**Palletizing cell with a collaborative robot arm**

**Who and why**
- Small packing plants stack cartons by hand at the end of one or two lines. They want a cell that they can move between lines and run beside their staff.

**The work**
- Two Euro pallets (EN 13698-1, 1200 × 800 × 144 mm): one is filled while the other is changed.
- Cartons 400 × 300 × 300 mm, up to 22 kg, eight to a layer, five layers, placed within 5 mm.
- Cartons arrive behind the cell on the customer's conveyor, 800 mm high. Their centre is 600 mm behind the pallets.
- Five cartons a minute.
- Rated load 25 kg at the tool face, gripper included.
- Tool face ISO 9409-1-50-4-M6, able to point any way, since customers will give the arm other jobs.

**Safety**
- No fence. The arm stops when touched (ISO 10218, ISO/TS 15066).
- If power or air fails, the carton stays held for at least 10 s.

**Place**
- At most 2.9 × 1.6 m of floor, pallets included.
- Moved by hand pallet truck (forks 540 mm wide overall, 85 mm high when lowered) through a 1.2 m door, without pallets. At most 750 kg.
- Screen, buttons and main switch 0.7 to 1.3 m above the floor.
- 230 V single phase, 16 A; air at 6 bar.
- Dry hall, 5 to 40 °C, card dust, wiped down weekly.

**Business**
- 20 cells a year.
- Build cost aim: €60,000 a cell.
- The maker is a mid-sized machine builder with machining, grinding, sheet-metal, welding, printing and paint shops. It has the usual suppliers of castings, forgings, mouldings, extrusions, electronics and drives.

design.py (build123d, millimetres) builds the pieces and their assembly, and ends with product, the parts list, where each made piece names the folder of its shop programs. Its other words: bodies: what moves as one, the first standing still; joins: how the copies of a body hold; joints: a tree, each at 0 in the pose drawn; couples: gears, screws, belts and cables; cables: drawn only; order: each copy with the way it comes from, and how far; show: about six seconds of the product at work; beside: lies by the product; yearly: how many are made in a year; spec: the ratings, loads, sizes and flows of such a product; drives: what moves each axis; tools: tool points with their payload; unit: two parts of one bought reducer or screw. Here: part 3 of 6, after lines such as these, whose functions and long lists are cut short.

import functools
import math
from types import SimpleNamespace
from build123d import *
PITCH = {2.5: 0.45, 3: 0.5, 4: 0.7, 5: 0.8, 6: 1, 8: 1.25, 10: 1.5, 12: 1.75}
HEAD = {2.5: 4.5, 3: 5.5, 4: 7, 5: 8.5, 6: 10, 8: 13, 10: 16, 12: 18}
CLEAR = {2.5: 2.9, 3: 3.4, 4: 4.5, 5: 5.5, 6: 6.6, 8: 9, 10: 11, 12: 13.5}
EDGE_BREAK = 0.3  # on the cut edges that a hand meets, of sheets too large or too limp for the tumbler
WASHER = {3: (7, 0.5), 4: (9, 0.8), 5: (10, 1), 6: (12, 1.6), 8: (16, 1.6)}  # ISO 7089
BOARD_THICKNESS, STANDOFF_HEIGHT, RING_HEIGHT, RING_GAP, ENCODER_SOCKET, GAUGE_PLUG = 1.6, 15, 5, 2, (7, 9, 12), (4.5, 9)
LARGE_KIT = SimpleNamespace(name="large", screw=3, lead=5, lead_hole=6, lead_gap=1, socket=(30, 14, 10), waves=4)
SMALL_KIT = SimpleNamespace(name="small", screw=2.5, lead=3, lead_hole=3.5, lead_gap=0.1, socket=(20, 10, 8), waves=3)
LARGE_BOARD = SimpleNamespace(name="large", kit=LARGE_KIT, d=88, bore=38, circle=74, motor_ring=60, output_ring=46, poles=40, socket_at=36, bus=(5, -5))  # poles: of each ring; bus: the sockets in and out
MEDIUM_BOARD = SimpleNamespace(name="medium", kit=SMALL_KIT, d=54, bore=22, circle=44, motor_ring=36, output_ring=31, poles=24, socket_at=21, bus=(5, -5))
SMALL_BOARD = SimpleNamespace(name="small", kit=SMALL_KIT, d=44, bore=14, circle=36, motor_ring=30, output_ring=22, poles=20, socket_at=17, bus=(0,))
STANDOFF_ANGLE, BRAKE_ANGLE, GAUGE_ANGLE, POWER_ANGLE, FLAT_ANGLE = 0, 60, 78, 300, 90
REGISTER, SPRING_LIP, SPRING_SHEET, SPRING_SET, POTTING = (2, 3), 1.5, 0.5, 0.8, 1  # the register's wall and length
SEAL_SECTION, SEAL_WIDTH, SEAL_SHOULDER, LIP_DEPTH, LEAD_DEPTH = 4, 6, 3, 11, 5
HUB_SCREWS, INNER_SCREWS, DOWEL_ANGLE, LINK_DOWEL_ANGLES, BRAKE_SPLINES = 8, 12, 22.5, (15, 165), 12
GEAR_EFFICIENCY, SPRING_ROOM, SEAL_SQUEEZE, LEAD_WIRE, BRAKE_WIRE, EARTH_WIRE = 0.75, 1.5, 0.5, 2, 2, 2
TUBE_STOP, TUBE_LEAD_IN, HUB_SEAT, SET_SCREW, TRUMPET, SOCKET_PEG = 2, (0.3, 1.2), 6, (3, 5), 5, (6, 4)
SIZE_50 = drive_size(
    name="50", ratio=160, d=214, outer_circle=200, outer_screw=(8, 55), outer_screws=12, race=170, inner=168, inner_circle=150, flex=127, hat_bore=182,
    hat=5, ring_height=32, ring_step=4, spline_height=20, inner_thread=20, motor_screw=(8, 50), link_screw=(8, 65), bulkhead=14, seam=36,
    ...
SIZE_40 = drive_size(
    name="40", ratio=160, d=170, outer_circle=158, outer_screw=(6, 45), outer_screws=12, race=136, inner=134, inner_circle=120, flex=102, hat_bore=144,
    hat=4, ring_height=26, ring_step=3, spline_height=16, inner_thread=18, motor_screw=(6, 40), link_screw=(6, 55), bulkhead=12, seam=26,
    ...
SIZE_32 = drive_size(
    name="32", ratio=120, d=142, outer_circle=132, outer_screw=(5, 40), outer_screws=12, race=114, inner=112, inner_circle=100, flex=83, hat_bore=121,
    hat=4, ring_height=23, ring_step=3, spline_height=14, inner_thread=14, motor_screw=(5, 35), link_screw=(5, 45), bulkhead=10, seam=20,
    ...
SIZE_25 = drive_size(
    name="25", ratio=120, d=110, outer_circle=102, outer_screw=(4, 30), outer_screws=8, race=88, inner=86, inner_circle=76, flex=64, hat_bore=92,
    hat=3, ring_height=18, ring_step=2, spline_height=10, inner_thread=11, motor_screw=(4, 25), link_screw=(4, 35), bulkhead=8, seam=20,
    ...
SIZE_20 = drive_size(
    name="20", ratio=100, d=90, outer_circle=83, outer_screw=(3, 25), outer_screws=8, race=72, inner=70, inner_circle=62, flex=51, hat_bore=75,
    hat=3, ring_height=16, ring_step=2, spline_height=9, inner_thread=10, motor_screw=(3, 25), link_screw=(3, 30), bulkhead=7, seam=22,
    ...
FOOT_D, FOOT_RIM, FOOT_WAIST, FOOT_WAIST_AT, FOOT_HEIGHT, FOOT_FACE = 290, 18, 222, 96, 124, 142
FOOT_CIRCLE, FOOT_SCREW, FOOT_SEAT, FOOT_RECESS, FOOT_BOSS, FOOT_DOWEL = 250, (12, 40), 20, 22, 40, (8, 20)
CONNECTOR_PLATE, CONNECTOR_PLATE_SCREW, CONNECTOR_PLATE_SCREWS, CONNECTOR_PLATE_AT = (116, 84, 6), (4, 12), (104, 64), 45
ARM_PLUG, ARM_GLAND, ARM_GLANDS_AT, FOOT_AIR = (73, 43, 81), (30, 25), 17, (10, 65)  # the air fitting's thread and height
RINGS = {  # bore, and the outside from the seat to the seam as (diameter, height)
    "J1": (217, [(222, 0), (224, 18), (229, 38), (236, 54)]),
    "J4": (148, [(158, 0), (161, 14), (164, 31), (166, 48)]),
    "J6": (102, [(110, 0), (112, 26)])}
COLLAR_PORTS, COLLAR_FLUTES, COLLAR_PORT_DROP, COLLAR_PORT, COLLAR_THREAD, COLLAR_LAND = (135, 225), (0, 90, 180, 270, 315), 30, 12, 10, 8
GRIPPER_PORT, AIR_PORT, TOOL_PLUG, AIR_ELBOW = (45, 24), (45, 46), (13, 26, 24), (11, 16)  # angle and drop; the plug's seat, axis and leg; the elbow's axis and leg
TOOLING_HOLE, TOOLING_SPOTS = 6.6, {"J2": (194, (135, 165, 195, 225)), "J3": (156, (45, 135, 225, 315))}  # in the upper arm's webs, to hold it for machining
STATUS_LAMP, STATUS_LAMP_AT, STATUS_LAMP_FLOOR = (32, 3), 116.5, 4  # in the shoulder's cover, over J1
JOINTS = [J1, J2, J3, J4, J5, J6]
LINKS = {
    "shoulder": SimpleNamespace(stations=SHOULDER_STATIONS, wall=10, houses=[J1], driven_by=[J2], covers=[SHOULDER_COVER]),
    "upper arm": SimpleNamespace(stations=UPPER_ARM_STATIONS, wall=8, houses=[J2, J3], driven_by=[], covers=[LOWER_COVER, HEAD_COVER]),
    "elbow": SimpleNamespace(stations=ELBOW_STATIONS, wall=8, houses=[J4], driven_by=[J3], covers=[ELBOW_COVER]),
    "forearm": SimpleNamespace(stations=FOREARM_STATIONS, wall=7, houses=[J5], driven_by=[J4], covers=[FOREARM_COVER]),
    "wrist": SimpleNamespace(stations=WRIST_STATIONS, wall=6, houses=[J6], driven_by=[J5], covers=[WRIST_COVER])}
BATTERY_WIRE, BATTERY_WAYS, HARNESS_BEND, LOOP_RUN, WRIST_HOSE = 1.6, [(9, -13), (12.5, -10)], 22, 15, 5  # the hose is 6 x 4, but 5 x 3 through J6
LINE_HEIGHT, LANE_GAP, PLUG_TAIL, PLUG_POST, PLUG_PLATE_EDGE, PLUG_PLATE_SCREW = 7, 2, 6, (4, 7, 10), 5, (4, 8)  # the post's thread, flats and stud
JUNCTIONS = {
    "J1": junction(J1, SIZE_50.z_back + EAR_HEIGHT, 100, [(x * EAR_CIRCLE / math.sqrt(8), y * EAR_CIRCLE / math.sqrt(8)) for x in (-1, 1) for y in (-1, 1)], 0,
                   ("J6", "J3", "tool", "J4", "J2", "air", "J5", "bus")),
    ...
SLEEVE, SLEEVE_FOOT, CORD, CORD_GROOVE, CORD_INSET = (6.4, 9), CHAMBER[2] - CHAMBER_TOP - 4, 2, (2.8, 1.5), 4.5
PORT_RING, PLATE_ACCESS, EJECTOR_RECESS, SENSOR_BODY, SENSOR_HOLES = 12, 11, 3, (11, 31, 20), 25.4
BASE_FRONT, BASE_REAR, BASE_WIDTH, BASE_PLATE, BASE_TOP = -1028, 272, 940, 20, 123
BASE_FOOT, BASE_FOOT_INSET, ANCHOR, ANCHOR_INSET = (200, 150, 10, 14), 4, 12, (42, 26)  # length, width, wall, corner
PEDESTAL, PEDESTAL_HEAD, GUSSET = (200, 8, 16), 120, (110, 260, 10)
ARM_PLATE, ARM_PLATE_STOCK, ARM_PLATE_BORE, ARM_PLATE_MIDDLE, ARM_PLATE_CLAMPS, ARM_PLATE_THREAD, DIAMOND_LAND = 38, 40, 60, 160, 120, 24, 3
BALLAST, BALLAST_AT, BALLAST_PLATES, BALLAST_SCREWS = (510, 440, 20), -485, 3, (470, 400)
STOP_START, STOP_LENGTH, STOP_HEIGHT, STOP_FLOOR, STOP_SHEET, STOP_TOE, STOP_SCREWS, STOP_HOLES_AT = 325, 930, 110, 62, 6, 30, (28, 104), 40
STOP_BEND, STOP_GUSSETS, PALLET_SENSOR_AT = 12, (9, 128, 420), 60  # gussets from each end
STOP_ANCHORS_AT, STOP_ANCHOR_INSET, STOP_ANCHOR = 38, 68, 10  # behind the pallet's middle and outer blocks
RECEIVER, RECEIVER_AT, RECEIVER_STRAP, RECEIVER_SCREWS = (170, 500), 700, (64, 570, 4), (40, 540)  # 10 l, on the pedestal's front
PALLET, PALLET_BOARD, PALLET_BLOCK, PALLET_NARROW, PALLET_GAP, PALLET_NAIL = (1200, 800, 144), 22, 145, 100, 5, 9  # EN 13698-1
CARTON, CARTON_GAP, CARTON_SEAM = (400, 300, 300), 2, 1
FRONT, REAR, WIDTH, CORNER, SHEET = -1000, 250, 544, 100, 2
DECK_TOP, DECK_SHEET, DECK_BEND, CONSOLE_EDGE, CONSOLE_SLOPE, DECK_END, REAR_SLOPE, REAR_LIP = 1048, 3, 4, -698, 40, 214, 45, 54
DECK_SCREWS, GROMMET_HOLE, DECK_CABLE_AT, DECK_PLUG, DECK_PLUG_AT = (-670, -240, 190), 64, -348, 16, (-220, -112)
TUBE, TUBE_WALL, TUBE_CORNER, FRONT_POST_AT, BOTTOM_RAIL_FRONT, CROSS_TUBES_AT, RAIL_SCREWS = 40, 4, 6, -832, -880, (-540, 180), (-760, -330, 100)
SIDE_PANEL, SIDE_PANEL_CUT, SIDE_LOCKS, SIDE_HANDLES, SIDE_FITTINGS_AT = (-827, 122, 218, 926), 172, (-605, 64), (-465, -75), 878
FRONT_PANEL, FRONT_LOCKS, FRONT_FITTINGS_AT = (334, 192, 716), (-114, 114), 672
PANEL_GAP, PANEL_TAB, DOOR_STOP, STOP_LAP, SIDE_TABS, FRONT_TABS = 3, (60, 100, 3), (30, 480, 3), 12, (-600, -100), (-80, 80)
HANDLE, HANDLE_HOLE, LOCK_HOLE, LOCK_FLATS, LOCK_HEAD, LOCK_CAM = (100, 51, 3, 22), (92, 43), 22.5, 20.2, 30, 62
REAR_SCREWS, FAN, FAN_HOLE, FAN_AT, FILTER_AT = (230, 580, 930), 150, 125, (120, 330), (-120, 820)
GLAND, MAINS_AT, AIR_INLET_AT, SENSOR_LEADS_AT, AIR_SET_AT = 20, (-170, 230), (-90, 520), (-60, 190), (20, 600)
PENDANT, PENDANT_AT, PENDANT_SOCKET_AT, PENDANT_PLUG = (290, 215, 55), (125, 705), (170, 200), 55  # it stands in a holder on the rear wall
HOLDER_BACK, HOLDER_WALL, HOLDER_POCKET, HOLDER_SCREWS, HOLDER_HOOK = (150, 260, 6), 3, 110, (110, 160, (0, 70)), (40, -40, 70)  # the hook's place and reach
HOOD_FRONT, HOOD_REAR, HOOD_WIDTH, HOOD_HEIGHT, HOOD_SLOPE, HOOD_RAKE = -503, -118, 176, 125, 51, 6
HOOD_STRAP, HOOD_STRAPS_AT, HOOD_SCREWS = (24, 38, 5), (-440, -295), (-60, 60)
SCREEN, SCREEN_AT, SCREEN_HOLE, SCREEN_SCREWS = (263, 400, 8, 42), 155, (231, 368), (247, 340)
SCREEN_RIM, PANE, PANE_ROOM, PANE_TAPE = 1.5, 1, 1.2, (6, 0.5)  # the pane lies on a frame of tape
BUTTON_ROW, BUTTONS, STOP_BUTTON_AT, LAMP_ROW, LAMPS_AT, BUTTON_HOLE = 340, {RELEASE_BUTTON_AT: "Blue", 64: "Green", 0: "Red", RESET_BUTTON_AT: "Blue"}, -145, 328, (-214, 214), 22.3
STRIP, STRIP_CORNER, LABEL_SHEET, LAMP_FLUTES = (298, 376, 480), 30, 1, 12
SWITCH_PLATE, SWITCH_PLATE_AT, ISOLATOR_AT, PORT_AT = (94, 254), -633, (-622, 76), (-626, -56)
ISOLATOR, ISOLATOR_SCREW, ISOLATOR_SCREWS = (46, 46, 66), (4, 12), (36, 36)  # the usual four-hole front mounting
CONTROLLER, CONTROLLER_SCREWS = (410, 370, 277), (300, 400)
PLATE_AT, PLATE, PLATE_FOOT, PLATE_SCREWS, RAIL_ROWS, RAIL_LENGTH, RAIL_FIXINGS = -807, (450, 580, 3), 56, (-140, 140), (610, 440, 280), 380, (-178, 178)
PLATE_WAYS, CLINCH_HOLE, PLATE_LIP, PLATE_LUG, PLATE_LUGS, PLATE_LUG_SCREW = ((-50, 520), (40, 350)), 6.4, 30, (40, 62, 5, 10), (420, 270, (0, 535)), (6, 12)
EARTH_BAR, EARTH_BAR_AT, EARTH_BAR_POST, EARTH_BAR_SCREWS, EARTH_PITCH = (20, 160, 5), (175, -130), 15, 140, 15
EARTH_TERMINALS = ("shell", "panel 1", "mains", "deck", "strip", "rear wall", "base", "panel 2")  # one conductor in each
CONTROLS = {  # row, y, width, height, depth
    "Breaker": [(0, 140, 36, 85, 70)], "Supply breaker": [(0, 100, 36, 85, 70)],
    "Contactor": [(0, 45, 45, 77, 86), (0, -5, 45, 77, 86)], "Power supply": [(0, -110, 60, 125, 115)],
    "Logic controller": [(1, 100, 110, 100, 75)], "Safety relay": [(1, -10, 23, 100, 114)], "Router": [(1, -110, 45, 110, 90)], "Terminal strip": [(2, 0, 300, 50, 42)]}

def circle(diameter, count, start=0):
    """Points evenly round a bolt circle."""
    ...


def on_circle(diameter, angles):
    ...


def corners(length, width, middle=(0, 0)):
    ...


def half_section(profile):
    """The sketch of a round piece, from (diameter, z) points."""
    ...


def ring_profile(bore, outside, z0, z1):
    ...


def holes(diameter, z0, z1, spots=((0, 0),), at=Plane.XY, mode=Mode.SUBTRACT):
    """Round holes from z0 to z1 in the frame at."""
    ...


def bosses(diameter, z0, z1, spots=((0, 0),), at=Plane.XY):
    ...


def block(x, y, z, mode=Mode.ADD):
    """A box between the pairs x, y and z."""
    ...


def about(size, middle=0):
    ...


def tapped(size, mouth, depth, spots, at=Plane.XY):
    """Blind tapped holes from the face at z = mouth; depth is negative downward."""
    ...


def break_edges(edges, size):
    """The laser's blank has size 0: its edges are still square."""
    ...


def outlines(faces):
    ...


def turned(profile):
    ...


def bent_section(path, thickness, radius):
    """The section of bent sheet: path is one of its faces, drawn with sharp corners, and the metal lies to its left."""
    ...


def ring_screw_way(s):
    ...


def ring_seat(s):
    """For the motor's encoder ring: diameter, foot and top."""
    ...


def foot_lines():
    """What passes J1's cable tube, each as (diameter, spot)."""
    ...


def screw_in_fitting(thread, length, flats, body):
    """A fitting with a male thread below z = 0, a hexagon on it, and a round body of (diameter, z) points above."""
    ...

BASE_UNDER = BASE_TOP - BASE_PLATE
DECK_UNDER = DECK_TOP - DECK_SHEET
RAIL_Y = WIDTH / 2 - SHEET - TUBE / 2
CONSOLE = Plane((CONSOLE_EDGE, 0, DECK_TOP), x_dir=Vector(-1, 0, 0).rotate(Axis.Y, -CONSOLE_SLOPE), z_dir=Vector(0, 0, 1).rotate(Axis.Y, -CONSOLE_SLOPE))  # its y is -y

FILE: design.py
def slope_height(x, below=DECK_SHEET):
    """Height over x of a plane that lies so far below the console's face."""
    return DECK_TOP - (CONSOLE_EDGE - x) * math.tan(math.radians(CONSOLE_SLOPE)) - below / math.cos(math.radians(CONSOLE_SLOPE))


def slope_reach(z, below=DECK_SHEET):
    return CONSOLE_EDGE + (z - slope_height(CONSOLE_EDGE, below)) / math.tan(math.radians(CONSOLE_SLOPE))


def earth_bar_spots():
    return [(EARTH_BAR_AT[0], y) for y in about(EARTH_BAR_SCREWS, EARTH_BAR_AT[1])]


def base_holes():
    """The base plate's tapped holes, by thread."""
    return {8: [(x, side * RAIL_Y) for x in RAIL_SCREWS for side in (1, -1)] + earth_bar_spots() + [(PLATE_AT + PLATE_FOOT - 18, y) for y in PLATE_SCREWS],
            12: corners(*BALLAST_SCREWS, (BALLAST_AT, 0))}


def anchor_spots():
    return corners(BASE_REAR - BASE_FRONT - 2 * ANCHOR_INSET[0], BASE_WIDTH - 2 * ANCHOR_INSET[1], ((BASE_FRONT + BASE_REAR) / 2, 0))


def make_base_plate(edge=EDGE_BREAK):
    with BuildPart() as plate:
        with BuildSketch():
            with Locations(((BASE_FRONT + BASE_REAR) / 2, 0)):
                RectangleRounded(BASE_REAR - BASE_FRONT, BASE_WIDTH, 8)
        extrude(amount=BASE_PLATE)
        holes(ANCHOR, 0, BASE_PLATE, anchor_spots())
        for thread, spots in base_holes().items():
            holes(thread, 0, BASE_PLATE, spots)
        break_edges(plate.faces().filter_by(Plane.XY).edges(), edge)
    return plate.part


def box_tube(width, height, wall, corner, length, start=0, end=0):
    """A length of hollow section along z; the mitres start and end tilt its cuts about y."""
    with BuildPart() as tube:
        with BuildSketch(Plane.XY.offset(-width)):
            RectangleRounded(width, height, corner)
            RectangleRounded(width - 2 * wall, height - 2 * wall, corner - wall, mode=Mode.SUBTRACT)
        extrude(amount=length + 2 * width)
        split(bisect_by=Plane((0, 0, 0), z_dir=(-math.tan(math.radians(start)), 0, 1)), keep=Keep.TOP)
        split(bisect_by=Plane((0, 0, length), z_dir=(-math.tan(math.radians(end)), 0, 1)), keep=Keep.BOTTOM)
    return tube.part


def base_foot_holes():
    """In the end wall, for a pallet stop: (y, z)."""
    return [(y, STOP_HOLES_AT) for y in about(STOP_SCREWS[1] - STOP_SCREWS[0])]


def make_base_foot():
    with BuildPart() as foot:
        add(box_tube(*BASE_FOOT, BASE_UNDER))
        holes(10, 0, BASE_FOOT[0], base_foot_holes(), Plane.YZ)
    return foot.part


PEDESTAL_HEIGHT = DECK_TOP - ARM_PLATE - PEDESTAL_HEAD - BASE_TOP


def receiver_seat(start=0):
    """On the front of a length of the pedestal that starts so far over the base: z outward, y up."""
    return Plane((-PEDESTAL[0] / 2, 0, RECEIVER_AT - BASE_TOP - start), x_dir=(0, -1, 0), z_dir=(-1, 0, 0))


def receiver_spots(end):
    """The lower (-1) or the upper (1) pair."""
    return [(x, end * RECEIVER_SCREWS[1] / 2) for x in about(RECEIVER_SCREWS[0])]


def make_pedestal():
    with BuildPart() as pedestal:
        add(box_tube(PEDESTAL[0], *PEDESTAL, PEDESTAL_HEIGHT))
        holes(8, -PEDESTAL[1], 0, receiver_spots(-1), receiver_seat())
    return pedestal.part

def make_pedestal_head():
    """The pedestal's top length. Welded to the arm plate, it still fits the mill; the butt weld to the column comes last, far enough from the seat to leave it flat."""
    with BuildPart() as head:
        add(box_tube(PEDESTAL[0], *PEDESTAL, PEDESTAL_HEAD))
        holes(8, -PEDESTAL[1], 0, receiver_spots(1), receiver_seat(PEDESTAL_HEIGHT))
    return head.part


def make_air_receiver():
    """With its strap, the non-return valve and the outlet on top, and the drain cock below."""
    (d, length), (width, height, sheet) = RECEIVER, RECEIVER_STRAP
    axis = Plane((0, 0, d / 2 + sheet - 1), x_dir=(0, 0, 1), z_dir=(0, 1, 0))
    with BuildPart() as receiver:
        bosses(d, *about(length), at=axis)
        fillet(receiver.edges().filter_by(Plane.XZ), d / 4)
        block(about(width), about(height), (0, sheet))
        bosses(18, length / 2, length / 2 + 30, [(x, 0) for x in about(d / 4)], axis)
        bosses(16, -length / 2 - 20, -length / 2, at=axis)
        holes(CLEAR[8], 0, sheet, corners(*RECEIVER_SCREWS))
    return receiver.part


def gusset(length, height, toe, shoulder, thickness):
    with BuildPart() as plate:
        with BuildSketch():
            Polygon((0, 0), (length, 0), (length, toe), (shoulder, height), (0, height), align=None)
        extrude(amount=thickness)
    return plate.part


def make_pedestal_gusset():
    return gusset(GUSSET[0], GUSSET[1], 15, 15, GUSSET[2])


def make_arm_plate():
    """After welding it is clamped through its middle, and its seat is faced, tapped and reamed in one set-up."""
    with BuildPart() as plate:
        revolve(half_section([(ARM_PLATE_BORE, 0), (FOOT_D, 0), (FOOT_D, ARM_PLATE), (ARM_PLATE_MIDDLE, ARM_PLATE), (ARM_PLATE_MIDDLE, ARM_PLATE_STOCK), (ARM_PLATE_BORE, ARM_PLATE_STOCK)]), Axis.Z)
        holes(TOOLING_HOLE, 0, ARM_PLATE_STOCK, circle(ARM_PLATE_CLAMPS, 4))
        tapped(FOOT_SCREW[0], ARM_PLATE, -ARM_PLATE_THREAD, circle(FOOT_CIRCLE, 4, 45))
        holes(FOOT_DOWEL[0], ARM_PLATE - FOOT_DOWEL[1] / 2 - 2, ARM_PLATE, on_circle(FOOT_CIRCLE, (90, 270)))
    return plate.part


def make_ballast():
    with BuildPart() as plate:
        with BuildSketch():
            RectangleRounded(BALLAST[0], BALLAST[1], 10)
        extrude(amount=BALLAST[2])
        holes(CLEAR[12], 0, BALLAST[2], corners(*BALLAST_SCREWS))
        holes(8, 0, BALLAST[2], corners(*CONTROLLER_SCREWS))
    return plate.part


def stop_screw_spots():
    return [(side * (STOP_LENGTH / 2 - y), STOP_HOLES_AT) for y in STOP_SCREWS for side in (1, -1)]


def pallet_sensor_spots():
    """Behind a pallet's middle block."""
    off_middle = BASE_WIDTH / 2 + PALLET_GAP + PALLET[1] / 2 - STOP_START - STOP_LENGTH / 2
    return [(side * off_middle, PALLET_SENSOR_AT) for side in (-1, 1)]


def stop_anchor_spots():
    return [(STOP_ANCHORS_AT, side * (STOP_LENGTH / 2 - STOP_ANCHOR_INSET)) for side in (-1, 0, 1)]


def make_pallet_stop():
    """Drilled at both ends, so that it serves on either side. Where the cell is set up, each stop is screwed to the floor through its middle and its outer hole:
    two M10 anchors take the pallets' knocks, and keep the cell from twisting. They are chosen for the floor and belong to it, so they are left out."""
    with BuildPart() as stop:
        extrude(Plane.XZ * bent_section([(0, STOP_HEIGHT), (0, 0), (STOP_FLOOR, 0)], STOP_SHEET, STOP_BEND), STOP_LENGTH / 2, both=True)
        holes(CLEAR[10], 0, STOP_SHEET, stop_screw_spots(), Plane.YZ)
        holes(12, 0, STOP_SHEET, pallet_sensor_spots(), Plane.YZ)
        holes(CLEAR[STOP_ANCHOR], 0, STOP_SHEET, stop_anchor_spots())
    return stop.part


def make_stop_gusset():
    with BuildPart() as plate:
        add(gusset(STOP_FLOOR - STOP_SHEET, STOP_HEIGHT - STOP_SHEET, STOP_TOE - STOP_SHEET, 5, STOP_SHEET))
        chamfer(plate.edges().filter_by(Axis.Z).sort_by_distance((0, 0, 0))[0], STOP_BEND + 1)
    return plate.part


def make_pallet_sensor():
    """Set 1 mm back from the stop's face, and locked by its nut."""
    return screw_in_fitting(12, STOP_SHEET - 1, 17, [(12, 1), (12, 36), (8, 40)])


# ================================================================ Cabinet frame
POST_TOP = slope_height(FRONT_POST_AT, DECK_SHEET + 1 + TUBE / 2)  # where the tubes' middles meet
RAIL_Z = DECK_UNDER - TUBE / 2
RAIL_FRONT, RAIL_REAR = slope_reach(RAIL_Z, DECK_SHEET + 1 + TUBE / 2), REAR - SHEET - TUBE / 2
KNEE, BROW = (90 - CONSOLE_SLOPE) / 2, CONSOLE_SLOPE / 2
FRAME_TUBES = {  # length, mitre at its start, mitre at its end
    "Bottom rail": (REAR - SHEET - BOTTOM_RAIL_FRONT, 0, 0),
    "Rear post": (DECK_UNDER - BASE_TOP - 2 * TUBE, 0, 0),
    "Front post": (POST_TOP - BASE_TOP - TUBE, 0, -KNEE),
    "Slope rail": (math.hypot(RAIL_FRONT - FRONT_POST_AT, RAIL_Z - POST_TOP), KNEE, -BROW),
    "Top rail": (RAIL_REAR - RAIL_FRONT, BROW, REAR_SLOPE),
    "Cross tube": (2 * RAIL_Y - TUBE, 0, 0)}
FRAME_HOLES = {  # wall (+x or -x), hole or thread, places along the tube
    "Bottom rail": [(1, CLEAR[8], [x - BOTTOM_RAIL_FRONT for x in RAIL_SCREWS]), (-1, 16, [x - BOTTOM_RAIL_FRONT for x in RAIL_SCREWS])],
    "Rear post": [(1, 4, [z - BASE_TOP - TUBE for z in REAR_SCREWS])],
    "Top rail": [(-1, 4, [x - RAIL_FRONT for x in DECK_SCREWS])]}


def make_frame_tube(name):
    with BuildPart() as tube:
        add(box_tube(TUBE, TUBE, TUBE_WALL, TUBE_CORNER, *FRAME_TUBES[name]))
        for wall, diameter, places in FRAME_HOLES.get(name, []):
            holes(diameter, 0, wall * TUBE, [(0, z) for z in places], Plane.YZ)
    return tube.part


# ================================================================ Cabinet skin
def side_panel_outline(gap=0):
    x0, x1, z0, z1 = SIDE_PANEL
    drop = SIDE_PANEL_CUT * math.tan(math.radians(CONSOLE_SLOPE))
    with BuildSketch() as outline:
        Polygon((x0, z0), (x1, z0), (x1, z1), (x0 + SIDE_PANEL_CUT, z1), (x0, z1 - drop), align=None)
        if gap:
            offset(amount=gap, kind=Kind.INTERSECTION)
        fillet(outline.vertices(), 2)
    return outline.sketch


def make_shell(edge=EDGE_BREAK):
    """Both sides and the front in one sheet, rolled at the front corners."""
    half, start, radius = WIDTH / 2, FRONT + CORNER, CORNER - SHEET
    rear_top = [(REAR, DECK_TOP - (REAR - DECK_END) - DECK_SHEET * math.sqrt(2)), (DECK_END - 5, DECK_UNDER)]
    brow = [(slope_reach(DECK_UNDER) + 3, DECK_UNDER), (slope_reach(DECK_UNDER) - 2, slope_height(slope_reach(DECK_UNDER) - 2))]
    rear_top.insert(1, (DECK_END + 2, DECK_TOP - 2 - DECK_SHEET * math.sqrt(2)))
    with BuildPart() as shell:
        with BuildSketch(Plane.XZ.offset(half)):
            Polygon((start, BASE_TOP), (REAR, BASE_TOP), *rear_top, *brow, (start, slope_height(start)), align=None)
            add(side_panel_outline(PANEL_GAP), mode=Mode.SUBTRACT)
        extrude(amount=-SHEET)
        with BuildSketch(Plane.XY.offset(BASE_TOP)):
            with Locations((start, CORNER - half)):
                Circle(CORNER)
                Circle(radius, mode=Mode.SUBTRACT)
                Rectangle(CORNER, CORNER, align=(Align.MAX, Align.MAX), mode=Mode.INTERSECT)
        extrude(amount=slope_height(start) - BASE_TOP)
        rays = [(Vector(start, CORNER - half), Vector(c, s)) for c, s in on_circle(2, range(180, 271, 10))]
        rim = [[middle + ray * r + Vector(0, 0, slope_height(start + ray.X * CORNER)) for middle, ray in rays] for r in (CORNER - 6, CORNER + 4)]
        add(Solid.extrude(Face.make_surface_from_curves(*(Edge.make_spline(points) for points in rim)), (0, 0, 2 * CORNER)), mode=Mode.SUBTRACT)
        block((FRONT, FRONT + SHEET), (CORNER - half, 0), (BASE_TOP, slope_height(FRONT)))
        mirror(about=Plane.XZ)
        with BuildSketch(Plane.YZ.offset(FRONT)):
            with Locations((0, sum(FRONT_PANEL[1:]) / 2)):
                RectangleRounded(FRONT_PANEL[0] - 4 + 2 * PANEL_GAP, FRONT_PANEL[2] - FRONT_PANEL[1] + 2 * PANEL_GAP, 2)
        extrude(amount=SHEET, mode=Mode.SUBTRACT)
        walls = [face for face in shell.faces() if face.inner_wires()]
        openings = [line for face in walls for line in face.inner_wires().edges()]
        top = [line for line in outlines(face for face in walls if face.normal_at().dot(face.center()) > 0) if line.bounding_box().min.Z > BASE_TOP + SHEET]
        break_edges([*openings, *top, *shell.edges().filter_by(Axis.Z).group_by(Axis.X)[-1]], edge)
    return shell.part


def panel(outline, locks, handles, height, edge):
    with BuildSketch() as lock_hole:  # the usual cut-out of a quarter-turn lock, which keeps it from turning
        Circle(LOCK_HOLE / 2)
        Rectangle(LOCK_FLATS, LOCK_FLATS, mode=Mode.INTERSECT)
    with BuildPart() as sheet:
        with BuildSketch():
            add(outline)
            with Locations(*[(x, height) for x in locks]):
                add(lock_hole.sketch, mode=Mode.SUBTRACT)
            with Locations(*[(x, height) for x in handles]):
                RectangleRounded(*HANDLE_HOLE, 1, mode=Mode.SUBTRACT)
        extrude(amount=SHEET)
        break_edges(outlines(sheet.faces().filter_by(Plane.XY)), edge)
    return sheet.part


def make_side_panel(edge=EDGE_BREAK):
    return panel(side_panel_outline(), SIDE_LOCKS, SIDE_HANDLES, SIDE_FITTINGS_AT, edge)


def make_front_panel(edge=EDGE_BREAK):
    with BuildSketch() as outline:
        with Locations((0, sum(FRONT_PANEL[1:]) / 2)):
            RectangleRounded(FRONT_PANEL[0] - 4, FRONT_PANEL[2] - FRONT_PANEL[1], 2)
    return panel(outline.sketch, FRONT_LOCKS, (0,), FRONT_FITTINGS_AT, edge)


def flat_strip(width, length, thickness):
    with BuildPart() as strip:
        with BuildSketch():
            RectangleRounded(width, length, 2, align=(Align.CENTER, Align.MIN))
        extrude(amount=thickness)
    return strip.part


def make_panel_tab():
    return flat_strip(*PANEL_TAB)


def make_door_stop():
    return flat_strip(*DOOR_STOP)


def rear_screw_spots():
    return [(side * RAIL_Y, z) for z in REAR_SCREWS for side in (1, -1)]


def air_set_spots():
    return [(y, AIR_SET_AT[1]) for y in about(34, AIR_SET_AT[0])]


def make_rear_wall(edge=EDGE_BREAK):
    with BuildPart() as wall:
        with BuildSketch():
            with Locations((0, BASE_TOP + 1)):
                RectangleRounded(WIDTH - 2 * SHEET - 2, DECK_UNDER - TUBE - BASE_TOP - 1, 2, align=(Align.CENTER, Align.MIN))
            with Locations(FAN_AT, FILTER_AT):
                RectangleRounded(FAN_HOLE, FAN_HOLE, 1, mode=Mode.SUBTRACT)
            with Locations(MAINS_AT, AIR_INLET_AT, SENSOR_LEADS_AT, PENDANT_SOCKET_AT):
                Circle((GLAND + 0.3) / 2, mode=Mode.SUBTRACT)
            with Locations(*rear_screw_spots()):
                Circle(CLEAR[4] / 2, mode=Mode.SUBTRACT)
            with Locations(*air_set_spots(), *(Vector(PENDANT_AT) + spot for spot in corners(*HOLDER_SCREWS))):
                Circle(CLEAR[5] / 2, mode=Mode.SUBTRACT)
        extrude(amount=SHEET)
        break_edges(outlines(wall.faces().filter_by(Plane.XY)), edge)
    return wall.part


def console_spots():
    """The 22.3 mm holes, in the console's frame."""
    return [(BUTTON_ROW, -y) for y in (*BUTTONS, STOP_BUTTON_AT)] + [(LAMP_ROW, -y) for y in LAMPS_AT]


def deck_screw_spots():
    return [(x, side * RAIL_Y) for x in DECK_SCREWS for side in (1, -1)]


def hood_screw_spots():
    return [(x, y) for x in HOOD_STRAPS_AT for y in HOOD_SCREWS]


def make_deck(edge=EDGE_BREAK):
    """Console, top and rear lip in one stainless sheet."""
    reach = (CONSOLE_EDGE - FRONT) / math.cos(math.radians(CONSOLE_SLOPE)) + DECK_SHEET
    corner = CORNER / math.cos(math.radians(CONSOLE_SLOPE))
    nose, lip = CONSOLE.from_local_coords((reach, 0, 0)), Vector(DECK_END, DECK_TOP) + Vector(REAR_LIP, 0).rotate(Axis.Z, -REAR_SLOPE)
    with BuildPart() as deck:
        extrude(Plane.XZ * bent_section([lip, (DECK_END, DECK_TOP), (CONSOLE_EDGE, DECK_TOP), (nose.X, nose.Z)], DECK_SHEET, DECK_BEND), WIDTH / 2, both=True)
        with BuildSketch(CONSOLE):
            for side in (1, -1):
                with Locations((reach - corner, side * (WIDTH / 2 - CORNER))):
                    Rectangle(corner + 5, CORNER + 5, align=(Align.MIN, Align.MIN if side > 0 else Align.MAX))
                    Ellipse(corner, CORNER, mode=Mode.SUBTRACT)
            with Locations((SCREEN_AT, 0)):
                RectangleRounded(*SCREEN_HOLE, 2)
            with Locations(*console_spots()):
                Circle(BUTTON_HOLE / 2)
            with Locations(*corners(*SCREEN_SCREWS, (SCREEN_AT, 0))):
                Circle(CLEAR[4] / 2)
        extrude(amount=-DECK_SHEET, mode=Mode.SUBTRACT)
        sides, end = deck.edges().filter_by(Axis.X), deck.edges().filter_by(Axis.Y).sort_by(Axis.X)[-2:]
        break_edges([*sides, *end], edge)  # the sides' break runs on over the bends and round the nose
        holes(FOOT_D + 4, DECK_UNDER, DECK_TOP)
        holes(GROMMET_HOLE, DECK_UNDER, DECK_TOP, [(DECK_CABLE_AT, 0)])
        holes(BUTTON_HOLE, DECK_UNDER, DECK_TOP, [ISOLATOR_AT, PORT_AT])
        holes(CLEAR[ISOLATOR_SCREW[0]], DECK_UNDER, DECK_TOP, corners(*ISOLATOR_SCREWS, ISOLATOR_AT))
        holes(DECK_PLUG, DECK_UNDER, DECK_TOP, [DECK_PLUG_AT])
        holes(CLEAR[5], DECK_UNDER, DECK_TOP, hood_screw_spots())
        with Locations(*[(x, y, DECK_TOP) for x, y in deck_screw_spots()]):
            CounterSinkHole(CLEAR[4] / 2, 4.5, DECK_SHEET, counter_sink_angle=90)
    return deck.part


def make_button_strip(edge=EDGE_BREAK):
    with BuildPart() as strip:
        with BuildSketch():
            with Locations((sum(STRIP[:2]) / 2, 0)):
                Rectangle(STRIP[1] - STRIP[0], STRIP[2])
            fillet(vertices().group_by(Axis.X)[-1], STRIP_CORNER)
            with Locations(*console_spots()):
                Circle(BUTTON_HOLE / 2, mode=Mode.SUBTRACT)
        extrude(amount=LABEL_SHEET)
        break_edges(outlines(strip.faces().group_by(Axis.Z)[-1]), edge)
    return strip.part


def make_switch_plate(edge=EDGE_BREAK):
    with BuildPart() as plate:
        with BuildSketch():
            with Locations((SWITCH_PLATE_AT, 0)):
                RectangleRounded(*SWITCH_PLATE, 2)
            with Locations(ISOLATOR_AT, PORT_AT):
                Circle(BUTTON_HOLE / 2, mode=Mode.SUBTRACT)
            with Locations(*corners(*ISOLATOR_SCREWS, ISOLATOR_AT)):
                Circle(CLEAR[ISOLATOR_SCREW[0]] / 2, mode=Mode.SUBTRACT)
        extrude(amount=LABEL_SHEET)
        break_edges(outlines(plate.faces().group_by(Axis.Z)[-1]), edge)
    return plate.part


HOOD_BROW = HOOD_FRONT + HOOD_HEIGHT / math.tan(math.radians(HOOD_SLOPE))


def make_hood_top():
    toe = Vector(HOOD_FRONT, 0) + Vector(SHEET, 0).rotate(Axis.Z, HOOD_SLOPE)
    with BuildPart() as top:
        path = [(HOOD_REAR - HOOD_RAKE, HOOD_HEIGHT), (HOOD_BROW, HOOD_HEIGHT), toe]
        extrude(Plane.XZ * bent_section(path, SHEET, SHEET), HOOD_WIDTH / 2 - SHEET, both=True)
    return top.part


def make_hood_side(edge=EDGE_BREAK):
    with BuildPart() as side:
        with BuildSketch() as outline:
            Polygon((HOOD_FRONT, 0), (HOOD_REAR, 0), (HOOD_REAR - HOOD_RAKE, HOOD_HEIGHT), (HOOD_BROW, HOOD_HEIGHT), align=None)
            fillet(outline.vertices().sort_by_distance((HOOD_BROW, HOOD_HEIGHT))[0], 2 * SHEET)
        extrude(amount=SHEET)
        break_edges(outlines(side.faces().filter_by(Plane.XY)), edge)
    return side.part


def make_hood_strap():
    """Short, so that the hood lifts off over the robot cables; its hole is the origin, and y leads to the hood's side."""
    width, length, thickness = HOOD_STRAP
    with BuildPart() as strap:
        with BuildSketch():
            with Locations((0, HOOD_WIDTH / 2 - SHEET - HOOD_SCREWS[1])):
                Rectangle(width, length, align=(Align.CENTER, Align.MAX))
            Circle(5 / 2, mode=Mode.SUBTRACT)
        extrude(amount=thickness)
    return strap.part


def rail_screw_spots():
    return [(y, z - BASE_TOP) for z in RAIL_ROWS for y in RAIL_FIXINGS]


def make_electrical_plate():
    """Flanged at the top, and screwed to the base and to four lugs on the front posts: 50 N on a terminal bends it 0.3 mm, and with its devices it rings at about 40 Hz."""
    width, height, sheet = PLATE
    with BuildPart() as plate:
        extrude(Plane.XZ * bent_section([(PLATE_LIP, height), (0, height), (0, 0), (PLATE_FOOT, 0)], sheet, DECK_BEND), width / 2, both=True)
        holes(CLINCH_HOLE, 0, sheet, rail_screw_spots(), Plane.YZ)
        holes(GROMMET_HOLE, 0, sheet, [(y, z - BASE_TOP) for y, z in PLATE_WAYS], Plane.YZ)
        holes(PLATE_LUG_SCREW[0] + 2, 0, sheet, [(y, z - BASE_TOP) for y, z in corners(*PLATE_LUGS)], Plane.YZ)
        holes(CLEAR[8], 0, sheet, [(PLATE_FOOT - 18, y) for y in PLATE_SCREWS])
    return plate.part


def make_plate_lug():
    """Its hole is the origin, and y leads to the post."""
    width, length, thickness, edge = PLATE_LUG
    with BuildPart() as lug:
        add(Pos(0, -edge) * flat_strip(width, length, thickness))
        holes(PLATE_LUG_SCREW[0], 0, thickness)
    return lug.part


# ================================================================ Bought fittings; the panel's face is z = 0
def snap_in_body(hole, depth, barb=0.8):
    """A body behind the panel, with a barb on two sides."""
    length, width = hole[0] - 0.4, hole[1] - 0.4
    with BuildPart() as body:
        with BuildSketch():
            RectangleRounded(length, width, 2)
        extrude(amount=-depth)
        with BuildSketch(Plane.YZ):
            Polygon((-width / 2 - barb, -SHEET), (-width / 2, -SHEET - 6), (width / 2, -SHEET - 6), (width / 2 + barb, -SHEET), align=None)
        extrude(amount=length / 4, both=True)
    return body.part


def make_handle():
    length, width, proud, depth = HANDLE
    with BuildPart() as handle:
        add(snap_in_body(HANDLE_HOLE, depth))
        with BuildSketch():
            RectangleRounded(length, width, 3)
        extrude(amount=proud, taper=20)
        with BuildSketch(Plane.XY.offset(proud)):
            RectangleRounded(HANDLE_HOLE[0] - 6, HANDLE_HOLE[1] - 6, 4)
        extrude(amount=-depth - proud + 2, taper=6, mode=Mode.SUBTRACT)
    return handle.part


def louvred(depth):
    with BuildPart() as unit:
        add(snap_in_body((FAN_HOLE, FAN_HOLE), depth))
        with BuildSketch():
            RectangleRounded(FAN, FAN, 6)
        extrude(amount=7)
        with BuildSketch(Plane.XY.offset(7)):
            with GridLocations(0, 14, 1, 9):
                Rectangle(FAN_HOLE - 8, 7)
        extrude(amount=-5, mode=Mode.SUBTRACT)
    return unit.part


def make_filter_fan():
    return louvred(60)


def make_outlet_filter():
    return louvred(20)


def panel_head(profile, stem=16):
    """A head of (diameter, z) points on an M22 stem."""
    return turned([(0, -stem), (22, -stem), (22, 0), *profile, (0, profile[-1][1])])


def make_lock():
    with BuildPart() as lock:
        add(panel_head([(LOCK_HEAD, 0), (LOCK_HEAD, 2), (LOCK_HEAD - 5, 5)], 18))
        with BuildSketch():
            Circle(LOCK_HEAD / 2)
            Rectangle(LOCK_FLATS - 0.3, LOCK_FLATS - 0.3, mode=Mode.SUBTRACT)
        extrude(amount=-18, mode=Mode.SUBTRACT)
        holes(16, -4, 5)
        block(about(7), about(7), (-4, 3))
        holes(6, -18, -8)
    return lock.part


def make_lock_cam():
    """Cranked, so that its tongue bears on the back of the shell; z = 0 is the end of the lock."""
    with BuildPart() as cam:
        extrude(Plane.YZ * bent_section([(LOCK_CAM, 16), (36, 16), (22, 0), (-10, 0)], 3, 2), 9, both=True)
        holes(CLEAR[6], -3, 0)
    return cam.part


def make_clinch_nut():
    return turned([(5, -0.9), (CLINCH_HOLE, -0.9), (CLINCH_HOLE, 0), (8.7, 0), (8.7, 2), (5, 2)])


def make_earth_stud():
    """With its lug, lock washer and nut as one piece."""
    with BuildPart() as stud:
        bosses(5, 0, 12)
        bosses(12, 0, 3)
        with BuildSketch(Plane.XY.offset(3)):
            RegularPolygon(4, 6, major_radius=False)
        extrude(amount=4)
    return stud.part


def earth_terminal_spots():
    return [(0, (k - (len(EARTH_TERMINALS) - 1) / 2) * EARTH_PITCH) for k in range(len(EARTH_TERMINALS))]


def make_earth_bar():
    """On its two posts; each terminal's lug, lock washer and screw are one with it."""
    width, length, thickness = EARTH_BAR
    top, posts = EARTH_BAR_POST + thickness, [(0, y) for y in about(EARTH_BAR_SCREWS)]
    with BuildPart() as bar:
        block(about(width), about(length), (EARTH_BAR_POST, top))
        bosses(width - 2, 0, EARTH_BAR_POST, posts)
        bosses(WASHER[5][0], top, top + 2, earth_terminal_spots())
        bosses(HEAD[5], top, top + 6, earth_terminal_spots())
        holes(CLEAR[8], 0, top, posts)
    return bar.part


def make_panel_nut(thread=22):
    with BuildPart() as nut:
        with BuildSketch():
            RegularPolygon((thread + 5) / 2, 6, major_radius=False)
            Circle(thread / 2, mode=Mode.SUBTRACT)
        extrude(amount=-5)
    return nut.part


def rear_block(length, width, depth):
    """A block that screws onto an M22 stem behind the panel."""
    with BuildPart() as body:
        bosses(29, -13, 0)
        with BuildSketch(Plane.XY.offset(-13)):
            RectangleRounded(length, width, 3)
        extrude(amount=13 - depth)
        holes(22, -14, 0)
    return body.part


def make_contact_block():
    return rear_block(30, 30, 44)


def make_isolator_body():
    """Four screws through the deck take its switching torque."""
    with BuildPart() as body:
        with BuildSketch():
            RectangleRounded(*ISOLATOR[:2], 3)
        extrude(amount=-ISOLATOR[2])
        holes(22, -14, 0)
        holes(ISOLATOR_SCREW[0], -10, 0, corners(*ISOLATOR_SCREWS))
    return body.part


def make_button():
    """Buttons, stop button and main switch are drawn at rest, without their travel."""
    return panel_head([(29, 0), (29, 7), (27, 9), (23, 9), (23, 11), (20, 12)])


def make_guarded_button():
    """Its collar stands over its face."""
    return panel_head([(34, 0), (36, 2), (36, 14), (35, 15), (31, 15), (30, 9), (23, 9), (23, 11), (20, 12)])


def make_stop_button():
    return panel_head([(26, 0), (26, 14), (18, 16), (18, 26), (40, 28), (40, 37), (34, 42), (16, 44)])


def make_stop_collar():
    return turned(ring_profile(BUTTON_HOLE, 46, 0, 2))


def make_lamp_base():
    with BuildPart() as base:
        add(panel_head([(50, 0), (56, 4), (56, 7), (54, 7.5), (54, 9.5), (56, 10), (56, 16)]))
        holes(46, 8, 16)
    return base.part


def make_lamp_dome():
    with BuildPart() as dome:
        revolve(half_section([(46, 8), (46, 16), (56, 16), (56, 23), (54, 25), (53, 44), (49, 53), (40, 57), (0, 58), (0, 55), (38, 54), (42, 48), (42, 8)]), Axis.Z)
        holes(4, 26, 58, circle(55.5, LAMP_FLUTES))
    return dome.part


def make_status_lamp():
    d, height = STATUS_LAMP
    return panel_head([(d, 0), (d, height - 1), (d - 4, height)])


def make_isolator_plate():
    """It covers the heads of the switch's screws, which keep it square."""
    with BuildPart() as plate:
        with BuildSketch():
            RectangleRounded(64, 64, 6)
            Circle(BUTTON_HOLE / 2, mode=Mode.SUBTRACT)
        extrude(amount=5)
        holes(2 * ISOLATOR_SCREW[0], 0, 3, corners(*ISOLATOR_SCREWS))
    return plate.part


def make_isolator_knob():
    with BuildPart() as knob:
        add(panel_head([(40, 0), (40, 6)], 21))
        with BuildSketch(Plane.XY.offset(6)):
            RectangleRounded(42, 16, 5)
        extrude(amount=36, taper=2)
    return knob.part


def make_service_port():
    return panel_head([(56, 0), (56, 3), (50, 5), (34, 5), (32, 7)])


def make_gland():
    """The mains gland, the gland for the pallet sensors' leads and the air inlet have the same outside."""
    return screw_in_fitting(GLAND, 12, 24, [(22, 1), (22, 20), (16, 25)])


def make_grommet():
    hole = GROMMET_HOLE
    return turned([(hole - 8, 2), (hole + 6, 2), (hole + 6, 0), (hole, 0), (hole, -DECK_SHEET), (hole + 1.4, -DECK_SHEET), (hole - 2, -DECK_SHEET - 4), (hole - 8, -DECK_SHEET - 4)])


def make_deck_plug():
    hole = DECK_PLUG
    return turned([(0, 1.5), (hole + 1, 1.5), (hole + 4, 0.5), (hole + 4, 0), (hole - 0.2, 0), (hole - 0.2, -DECK_SHEET), (hole + 0.8, -DECK_SHEET), (hole - 1, -DECK_SHEET - 4),
                   (hole - 2.4, -DECK_SHEET - 4), (hole - 2.4, 0), (0, 0)])


def make_screen():
    height, width, proud, depth = SCREEN
    with BuildPart() as screen:
        with BuildSketch():
            RectangleRounded(height, width, 4)
        extrude(amount=proud)
        block(about(SCREEN_HOLE[0] - 3), about(SCREEN_HOLE[1] - 3), (-depth, 0))
        block(about(height - 2 * SCREEN_RIM), about(width - 2 * SCREEN_RIM), (proud - PANE - PANE_TAPE[1], proud), Mode.SUBTRACT)
        holes(4, 0, 6, corners(*SCREEN_SCREWS))
    return screen.part


def make_screen_tape():
    height, width, proud, _ = SCREEN
    edge, (lap, thickness) = 2 * (SCREEN_RIM + PANE_ROOM), PANE_TAPE
    with BuildPart() as tape:
        with BuildSketch(Plane.XY.offset(proud - PANE)):
            Rectangle(height - edge, width - edge)
            Rectangle(height - edge - 2 * lap, width - edge - 2 * lap, mode=Mode.SUBTRACT)
        extrude(amount=-thickness)
    return tape.part


def make_screen_glass():
    height, width, proud, _ = SCREEN
    edge = 2 * (SCREEN_RIM + PANE_ROOM)
    with BuildPart() as glass:
        block(about(height - edge), about(width - edge), (proud - PANE, proud))
        block(about(208, 2), about(350), (proud - 0.3, proud), Mode.SUBTRACT)
    return glass.part


def make_air_set():
    """Filter-regulator with hand valve and pressure switch; it hangs outside the rear wall, where it is read and drained."""
    with BuildPart() as unit:
        block(about(50), about(40), (0, 56))
        bosses(38, 20, 110, [(0, 32)], Plane.XZ)
        bosses(32, -65, -20, [(0, 32)], Plane.XZ)
        bosses(34, 56, 68)
        holes(5, 0, 10, [(x, 0) for x in about(34)])
    return unit.part


def make_controller():
    length, width, height = CONTROLLER
    with BuildPart() as controller:
        block(about(length), about(width), (0, height))
        fillet(controller.edges().filter_by(Axis.Z), 6)
        block(about(CONTROLLER_SCREWS[0] + 40), about(CONTROLLER_SCREWS[1] + 26), (0, 3))
        holes(CLEAR[8], 0, 3, corners(*CONTROLLER_SCREWS))
        for side in (1, -1):
            with BuildSketch(Plane.XZ.offset(side * width / 2)):
                with Locations((0, height / 2)):
                    with GridLocations(22, 0, 12, 1):
                        Rectangle(8, height / 2)
            extrude(amount=-3 * side, mode=Mode.SUBTRACT)
    return controller.part


def make_pendant():
    with BuildPart() as pendant:
        with BuildSketch():
            RectangleRounded(PENDANT[0], PENDANT[1], 24)
        extrude(amount=PENDANT[2])
        block(about(PENDANT[0] - 60), about(PENDANT[1] - 60), (PENDANT[2] - 2, PENDANT[2]), Mode.SUBTRACT)
    return pendant.part


def make_pendant_holder():
    """A pocket whose floor is y = 0, with a slot for the lead, and a hook for the lead's coil below it."""
    (width, height, back), wall, (hook_x, hook_y, reach) = HOLDER_BACK, HOLDER_WALL, HOLDER_HOOK
    across, front = PENDANT[1] + 2, back + PENDANT[2] + 2
    with BuildPart() as holder:
        with BuildSketch():
            with Locations(HOLDER_SCREWS[2]):
                RectangleRounded(width, height, 10)
        extrude(amount=back)
        block(about(across + 2 * wall), (-wall, HOLDER_POCKET), (0, front + wall))
        block(about(across), (0, HOLDER_POCKET), (back, front), Mode.SUBTRACT)
        block(about(24), (-wall, HOLDER_POCKET), (back + 10, front + wall), Mode.SUBTRACT)
        bosses(16, back, back + reach, [(hook_x, hook_y)])
        bosses(40, back + reach, back + reach + wall, [(hook_x, hook_y + 10)])
        holes(5, 0, back, corners(*HOLDER_SCREWS))
    return holder.part


def make_pendant_socket():
    """With the pendant's plug locked in it."""
    return screw_in_fitting(GLAND, 12, 24, [(20, 1), (20, 8), (26, 8), (26, 24), (22, 26), (22, 42), (14, PENDANT_PLUG)])


def make_mounting_rail():
    """EN 60715, 35 x 7.5, along x."""
    with BuildPart() as rail:
        block(about(RAIL_LENGTH), about(27), (0, 7.5))
        block(about(RAIL_LENGTH), about(35), (6.5, 7.5))
        block(about(RAIL_LENGTH), about(25), (1, 7.5), Mode.SUBTRACT)
        holes(CLEAR[5], 0, 1, [(x, 0) for x in RAIL_FIXINGS])
    return rail.part


def make_control(name):
    """A device that clips on the rail."""
    width, height, depth = CONTROLS[name][0][2:]
    with BuildPart() as device:
        block(about(width), about(height), (4, depth - 18))
        block(about(width), about(0.55 * height), (depth - 18, depth))
        block(about(width), about(35 - 2 * 0.6), (4, 7.5), Mode.SUBTRACT)
        block(about(width), about(35), (6.5, 7.5), Mode.SUBTRACT)
    return device.part


# ================================================================ What it works on
def make_pallet():
    length, width, height = PALLET
    runners, bearers = [(y, PALLET_BLOCK) for y in about(width - PALLET_BLOCK) + (0,)], about(length - PALLET_BLOCK) + (0,)
    with BuildPart() as pallet:
        for y, wide in runners:
            block(about(length), about(wide, y), (0, PALLET_BOARD))
            for x in bearers:
                block(about(PALLET_BLOCK - 6, x), about(wide - 6, y), (PALLET_BOARD, height - 2 * PALLET_BOARD))
        for x in bearers:
            block(about(PALLET_BLOCK - 2, x), about(width - 2), (height - 2 * PALLET_BOARD, height - PALLET_BOARD))
        for y, wide in runners + [(y, PALLET_NARROW) for y in about((width - PALLET_BLOCK) / 2)]:
            block(about(length), about(wide, y), (height - PALLET_BOARD, height))
            holes(PALLET_NAIL, height - 1, height, [(x + u, y + v) for x in bearers for u, v in circle(wide / 2, 3)])
    return pallet.part


def make_carton():
    with BuildPart() as carton:
        block(about(CARTON[0] - CARTON_GAP), about(CARTON[1] - CARTON_GAP), (0, CARTON[2]))
        chamfer(carton.edges(), 1)
        for z in (0, CARTON[2]):
            block(about(CARTON[0]), about(CARTON_SEAM), about(CARTON_SEAM, z), Mode.SUBTRACT)
    return carton.part


# ================================================================ The pieces
RED, WHITE, GREY, BLACK = "#cf1f2b paint", "#f1f1ef paint", "#97999c paint", "#141414 paint"
PIECES, COPIES, JOINS, ORDER = {}, {}, [], []


def made(name, material, finish, folder=None):
    PIECES[name] = {"folder": folder or name.lower().replace(" ", "_"), "material": material, "finish": finish}


def bought(name, sold_as, finish, material, grams, **more):
    PIECES[name] = {"bought": sold_as, "finish": finish, "material": material, "grams": grams, **more}


def listed(vector):
    return [round(v, 4) for v in vector]


def threads(size, spots, z0, z1, male=False, pitch=None):
    return [{"male": male, "d": size, "pitch": pitch or PITCH[size], "from": [x, y, z0], "to": [x, y, z1]} for x, y in spots]


def stem(size, length, pitch=1.5):
    return threads(size, [(0, 0)], 0, -length, True, pitch)


for name in ("Base plate", "Base foot", "Pedestal", "Pedestal head", "Pedestal gusset", "Arm plate", "Ballast"):
    made(name, "mild steel S235", GREY)
for name in ("Pallet stop", "Stop gusset"):
    made(name, "mild steel S235", BLACK)
for name in (*FRAME_TUBES, "Panel tab", "Door stop", "Hood strap", "Plate lug"):
    made(name, "mild steel S235", RED)
for name in ("Shell", "Side panel", "Front panel", "Rear wall", "Hood top", "Hood side"):
    made(name, "steel DC01", RED)
for name in ("Button strip", "Switch plate"):
    made(name, "aluminium 5052-H32", "#e8353c paint")
for name in ("Deck", "Battery bracket", "Tie plate"):
    made(name, "stainless steel 304", "stainless steel")
made("Electrical plate", "galvanised steel DX51D", "zinc steel")
made("Foot", "ductile iron", BLACK)
made("Connector plate", "mild steel S235", BLACK)

for link, shape in LINKS.items():
    made(link.capitalize(), "aluminium A356", WHITE)  # the foundry treats them to T6 as part of the casting step, before they are machined
    for seat in shape.covers:
        made(f"{seat.name} cover", "PA12", WHITE)
        made(f"{seat.name} gasket", "foam", "#5a5a5a rubber")  # closed-cell EPDM
for name in RINGS:
    made(f"{name} ring", "aluminium 6061-T6", RED)
made("Tool flange", "aluminium 6061-T6", BLACK)
made("Tool spacer", "aluminium 6061-T6", "aluminium")
made("Tool bracket", "aluminium 5052-H32", "aluminium")
made("Vacuum chamber", "PA12", "black plastic")
made("Suction plate", "aluminium 5052-H32", BLACK)
made("Foam pad", "foam", "black foam")

for s in (SIZE_50, SIZE_40, SIZE_32, SIZE_25, SIZE_20):
    made(f"Torque sensor {s.name}", "alloy steel 42CrMo4", "blackened steel")  # from bar that is sold hardened and tempered
    made(f"Grease plate {s.name}", "steel C45", "blackened steel")
    made(f"End shield {s.name}", "steel C45", "blackened steel")
    made(f"Motor housing {s.name}", "aluminium 6061-T6", "aluminium")
    made(f"Rotor shaft {s.name}", "steel C45", "steel")
    made(f"Cable tube {s.name}", "stainless steel 304", "chrome")
    made(f"Encoder hub {s.name}", "aluminium 6061-T6", "aluminium")
    made(f"Motor cap {s.name}", "PA12", "black plastic")
    reducer = f"strain wave reducer size {s.name}, {s.ratio}:1, hollow, with crossed roller bearing"
    motor = f"frameless servo motor {s.stator} mm, 230 V, {s.motor_torque} N m at {s.amps[0]} A, {s.amps[1]} A peak"
    brake = f"spring-applied disc brake 24 V, {s.brake_torque} N m"
    poles = f"bonded NdFeB, {s.board.poles} poles on its face"
    bought(f"Flexspline {s.name}", reducer, "steel", "steel", s.grams["flexspline"])
    bought(f"Roller outer ring {s.name}", reducer, "steel", "steel", s.grams["outer"])
    bought(f"Roller inner ring {s.name}", reducer, "steel", "steel", s.grams["inner"],
           threads=threads(s.motor_screw[0], circle(s.inner_circle, INNER_SCREWS), s.z_spline, s.z_spline - s.inner_thread))
    bought(f"Circular spline {s.name}", reducer, "blackened steel", "steel", s.grams["spline"])
    bought(f"Wave generator {s.name}", reducer, "steel", "steel", s.grams["generator"])
    bought(f"Stator {s.name}", motor, "copper", "steel", s.grams["stator"])
    bought(f"Rotor {s.name}", motor, "nickel", "steel", s.grams["rotor"])
    for name, b in (("Bearing", s.bearing), ("Tube bearing", s.tube_bearing)):
        for ring, share in (("inner", 0.35), ("outer", 0.65)):
            bought(f"{name} {ring} ring {s.name}", f"sealed ball bearing {b.name}-2RS", "steel", "steel", round(share * b.grams, 1))
    bought(f"Wave spring {s.name}", f"wave spring washer for a {s.bearing.d} mm bearing, {s.kit.waves} waves, strip {SPRING_SHEET}, free height {SPRING_ROOM + SPRING_SET:g}", "blackened steel", "spring steel",
           round((s.bearing.d ** 2 - (s.shaft + 6) ** 2) * SPRING_SHEET / 175, 1), flexible=True)
    bought(f"Tube seal {s.name}", "rotary shaft seal FKM {} x {} x {}".format(s.tube[0], *s.tube_seal), "brown rubber", "rubber FKM", round(s.tube[0] / 14, 1))
    bought(f"Brake {s.name}", brake, "zinc steel", "steel", s.grams["brake"], threads=threads(s.kit.screw, circle(s.board.circle, 3, STANDOFF_ANGLE), s.z_brake, s.z_brake - 5.5))
    bought(f"Brake disc {s.name}", brake, "brown plastic", "steel", s.grams["disc"])
    bought(f"Brake hub {s.name}", brake, "steel", "steel", s.grams["hub"])
    bought(f"Motor encoder ring {s.name}", f"magnetic encoder ring {s.board.motor_ring} mm, bore {ring_seat(s)[0]}, {poles}", "dark grey plastic", "steel", round(s.board.motor_ring ** 2 / 90))
    bought(f"Output encoder ring {s.name}", f"magnetic encoder ring {s.board.output_ring} mm on a hub, bore {s.tube[0]}, {poles}", "dark grey plastic", "steel", round(s.board.output_ring ** 2 / 90),
           threads=[{"male": False, "d": SET_SCREW[0], "pitch": PITCH[SET_SCREW[0]],
                     **{end: listed(ring_screw_way(s).offset(d / 2).origin) for end, d in (("from", s.board.output_ring), ("to", s.tube[0]))}}])
    bought(f"Gauge bridge {s.name}", f"matched pair of semiconductor strain gauges 350 ohm, a half bridge, potted, for a {s.spoke[1]} mm beam", "orange plastic", "plastic", round(s.spoke[0] ** 2 / 500, 1))
    PIECES[f"Flexspline ring {s.name}"] = {"bought": f"ORING {s.hat_bore}x{s.cord}"}
    PIECES[f"Spline ring {s.name}"] = {"bought": f"ORING {s.spline_ring}x{s.cord}"}
    size, length = s.link_screw
    bought(f"Link screw M{size}x{length}", f"socket cap screw M{size} x {length}, class 10.9, with captive washer", "blackened steel", "steel", round(size ** 2 * (length + 2.5 * size) / 170, 1),
           threads=stem(size, length - WASHER[size][1], PITCH[size]))
    bought(f"Lead grommet {s.lead}", f"rubber lead-through for a {s.lead} mm hole", "black rubber", "rubber NBR", 0.2)
    bought(f"Lip seal {s.name}", f"rotary lip seal NBR, cut to size, {s.d} x {s.d + 2 * SEAL_SECTION} x {SEAL_WIDTH}", "black rubber", "rubber NBR", round(s.d / 18))
made("Cable guide 50", "PA12", "black plastic")
for board in (LARGE_BOARD, MEDIUM_BOARD, SMALL_BOARD):
    made(f"Encoder board {board.name}", "FR4", "green plastic")
for kit, rating, grams in ((LARGE_KIT, "400 V 13 A", 9), (SMALL_KIT, "400 V 5 A", 4)):
    bought(f"Standoff {kit.name}", f"hexagon standoff M{kit.screw} x {STANDOFF_HEIGHT}, male and female", "brass", "brass", 1,
           threads=stem(kit.screw, 4, PITCH[kit.screw]) + threads(kit.screw, [(0, 0)], STANDOFF_HEIGHT, STANDOFF_HEIGHT - 7))
    bought(f"Drive socket {kit.name}", f"keyed six-pole connector pair {rating}, crimped, snap-in, with strain relief: motor, earth and brake", "#d8d2b8 plastic", "PA6", grams)
    bought(f"Line plug {kit.name}", f"keyed six-pole connector pair {rating}, wire to wire, crimped, snap-in, with strain relief at both ends", "#d8d2b8 plastic", "PA6", grams + 1)
bought("Encoder socket", "keyed six-pole connector pair, 2 mm pitch, crimped, latched, with strain relief: 5 V, RS-485 and battery", "#d8d2b8 plastic", "PA6", 2)
bought("Battery socket", "keyed four-pole connector pair, 2 mm pitch, crimped, latched: two cells in series", "#d8d2b8 plastic", "PA6", 1)
PIECES["Set screw"] = {"bought": "ISO4026 M{}x{}".format(*SET_SCREW)}
bought("Earth lug", "ring lug M4 with toothed washer", "tin", "copper", 1)
for name, at in JUNCTIONS.items():
    made(f"Plug plate {name}", "aluminium 5052-H32", "aluminium")
    bought(f"Plug post {at.post}", f"hexagon standoff M{PLUG_POST[0]} x {at.post}, male and female", "zinc steel", "steel", round(at.post / 3),
           threads=stem(PLUG_POST[0], PLUG_POST[2], PITCH[PLUG_POST[0]]) + threads(PLUG_POST[0], [(0, 0)], at.post, at.post - PLUG_POST[2]))
for j in JOINTS[1:]:
    made(f"Cable entry {j.name}", "PA12", "black plastic")
bought("Tool line plug", "keyed eight-pole connector pair 50 V 4 A, wire to wire, crimped, snap-in, with strain relief at both ends", "#d8d2b8 plastic", "PA6", 5)
bought("Hose union", "rotary push-in union for 6 mm tube, in a snap-in clip", "nickel", "brass", 22)
bought("Reducing union", f"rotary push-in union for 6 to {WRIST_HOSE} mm tube, in a snap-in clip", "nickel", "brass", 22)
bought("Foot seal", f"slit round cable entry with flange for a {SIZE_50.pilot} mm hole, {len(foot_lines())} lines", "black rubber", "rubber NBR", 24)
bought("Flange seal", f"rubber plug for a {SIZE_20.pilot} mm hole, with one lead-through", "black rubber", "rubber NBR", 3)
bought("Splitter", "moulded three-way splitter, 8 poles, 30 V 2 A", "black plastic", "PA6", 2)
bought("Status lamp", "flat LED indicator 22 mm, 24 V 0.5 W, green and red", "#bfe6c4 plastic", "PC", 16, threads=stem(22, 16))
bought("Battery", "lithium primary cell 3.6 V, 2.8 Ah, cased, with PTC fuse and blocking diode", "black plastic", "plastic", 42)
bought("Battery plug", "keyed two-pole connector pair", "black plastic", "PA6", 5)
bought("Cable tie", "nylon cable tie 3 mm", "white plastic", "PA6", 0.3, flexible=True)
bought("Battery tie", "nylon cable tie 3 mm, long", "white plastic", "PA6", 0.6, flexible=True)
bought("Wrist socket", "M12 panel socket, 8 poles, IP67 unmated too", "black plastic", "brass", 14, threads=stem(COLLAR_PORT, 8, 1) + threads(COLLAR_PORT, [(0, 0)], TOOL_PLUG[0], TOOL_PLUG[0] - 7, pitch=1))
bought("Tool plug", "angled M12 plug, 8 poles, moulded on the gripper's lead", "black plastic", "PA6", 14, threads=threads(COLLAR_PORT, [(0, 0)], TOOL_PLUG[0], TOOL_PLUG[0] - 6, True, 1))
bought("Air outlet", f"rotary bulkhead elbow M10 x 1: barb for {WRIST_HOSE} mm tube inside, push-in for 6 mm outside, which shuts when its tube is pulled", "black plastic", "brass", 20, threads=stem(FOOT_AIR[0], 8, 1))
bought("Arm socket", "heavy-duty connector size 10 B with its plug: earth, 20 contacts 500 V 16 A, 12 contacts 250 V 10 A, 25 contacts 50 V 4 A", "light grey paint", "aluminium", 480)
bought("Air fitting", "push-in bulkhead fitting M10 x 1, 6 mm tube", "nickel", "brass", 15, threads=stem(FOOT_AIR[0], CONNECTOR_PLATE[2], 1))
bought("Ejector", "multistage vacuum ejector, -60 kPa, 250 l/min from 110 l/min at 5 bar, with normally open 24 V air valve, blow-off valve, non-return valve, vacuum switch and silencer",
       "black plastic", "PBT", 220)
bought("Carton sensor", "diffuse photoelectric sensor 24 V", "black plastic", "PBT", 20)
bought("Pallet sensor", "M12 diffuse photoelectric sensor 24 V, 100 mm, with lock nut", "nickel", "brass", 35, threads=stem(12, STOP_SHEET - 1, 1))
PIECES["Port ring"] = {"bought": f"ORING {PORT_RING}x{CORD}"}
bought("Sealing cord", "O-ring NBR 235 x 2", "black rubber", "rubber NBR", 3)
bought("Sleeve", "compression limiter for M6", "zinc steel", "steel", 11)
PIECES["Clinch nut"] = {"bought": "CLINCH M5"}
bought("Earth stud", "M5 weld stud with ring lug, lock washer and nut", "stainless steel", "stainless steel", 5)
bought("Earth bar", f"earth bar on two posts, with {len(EARTH_TERMINALS)} M5 terminals, their ring lugs and lock washers", "brass", "brass", 200)
bought("Diamond dowel", "diamond dowel pin {} x {}, hardened and ground".format(*FOOT_DOWEL), "steel", "steel", 7)
PIECES["Washer"] = {"bought": f"ISO7089 M{PLATE_LUG_SCREW[0]}"}
PIECES["Insert"] = {"bought": "INSERT M4x8"}
bought("Handle", "snap-in recessed handle 100 x 51", "black plastic", "PA6", 28)
bought("Lock", "quarter-turn lock M22, square insert", "chrome", "zinc", 55, threads=stem(22, 18) + threads(6, [(0, 0)], -18, -8))
bought("Lock cam", "cranked cam for a quarter-turn lock", "zinc steel", "steel", 32)
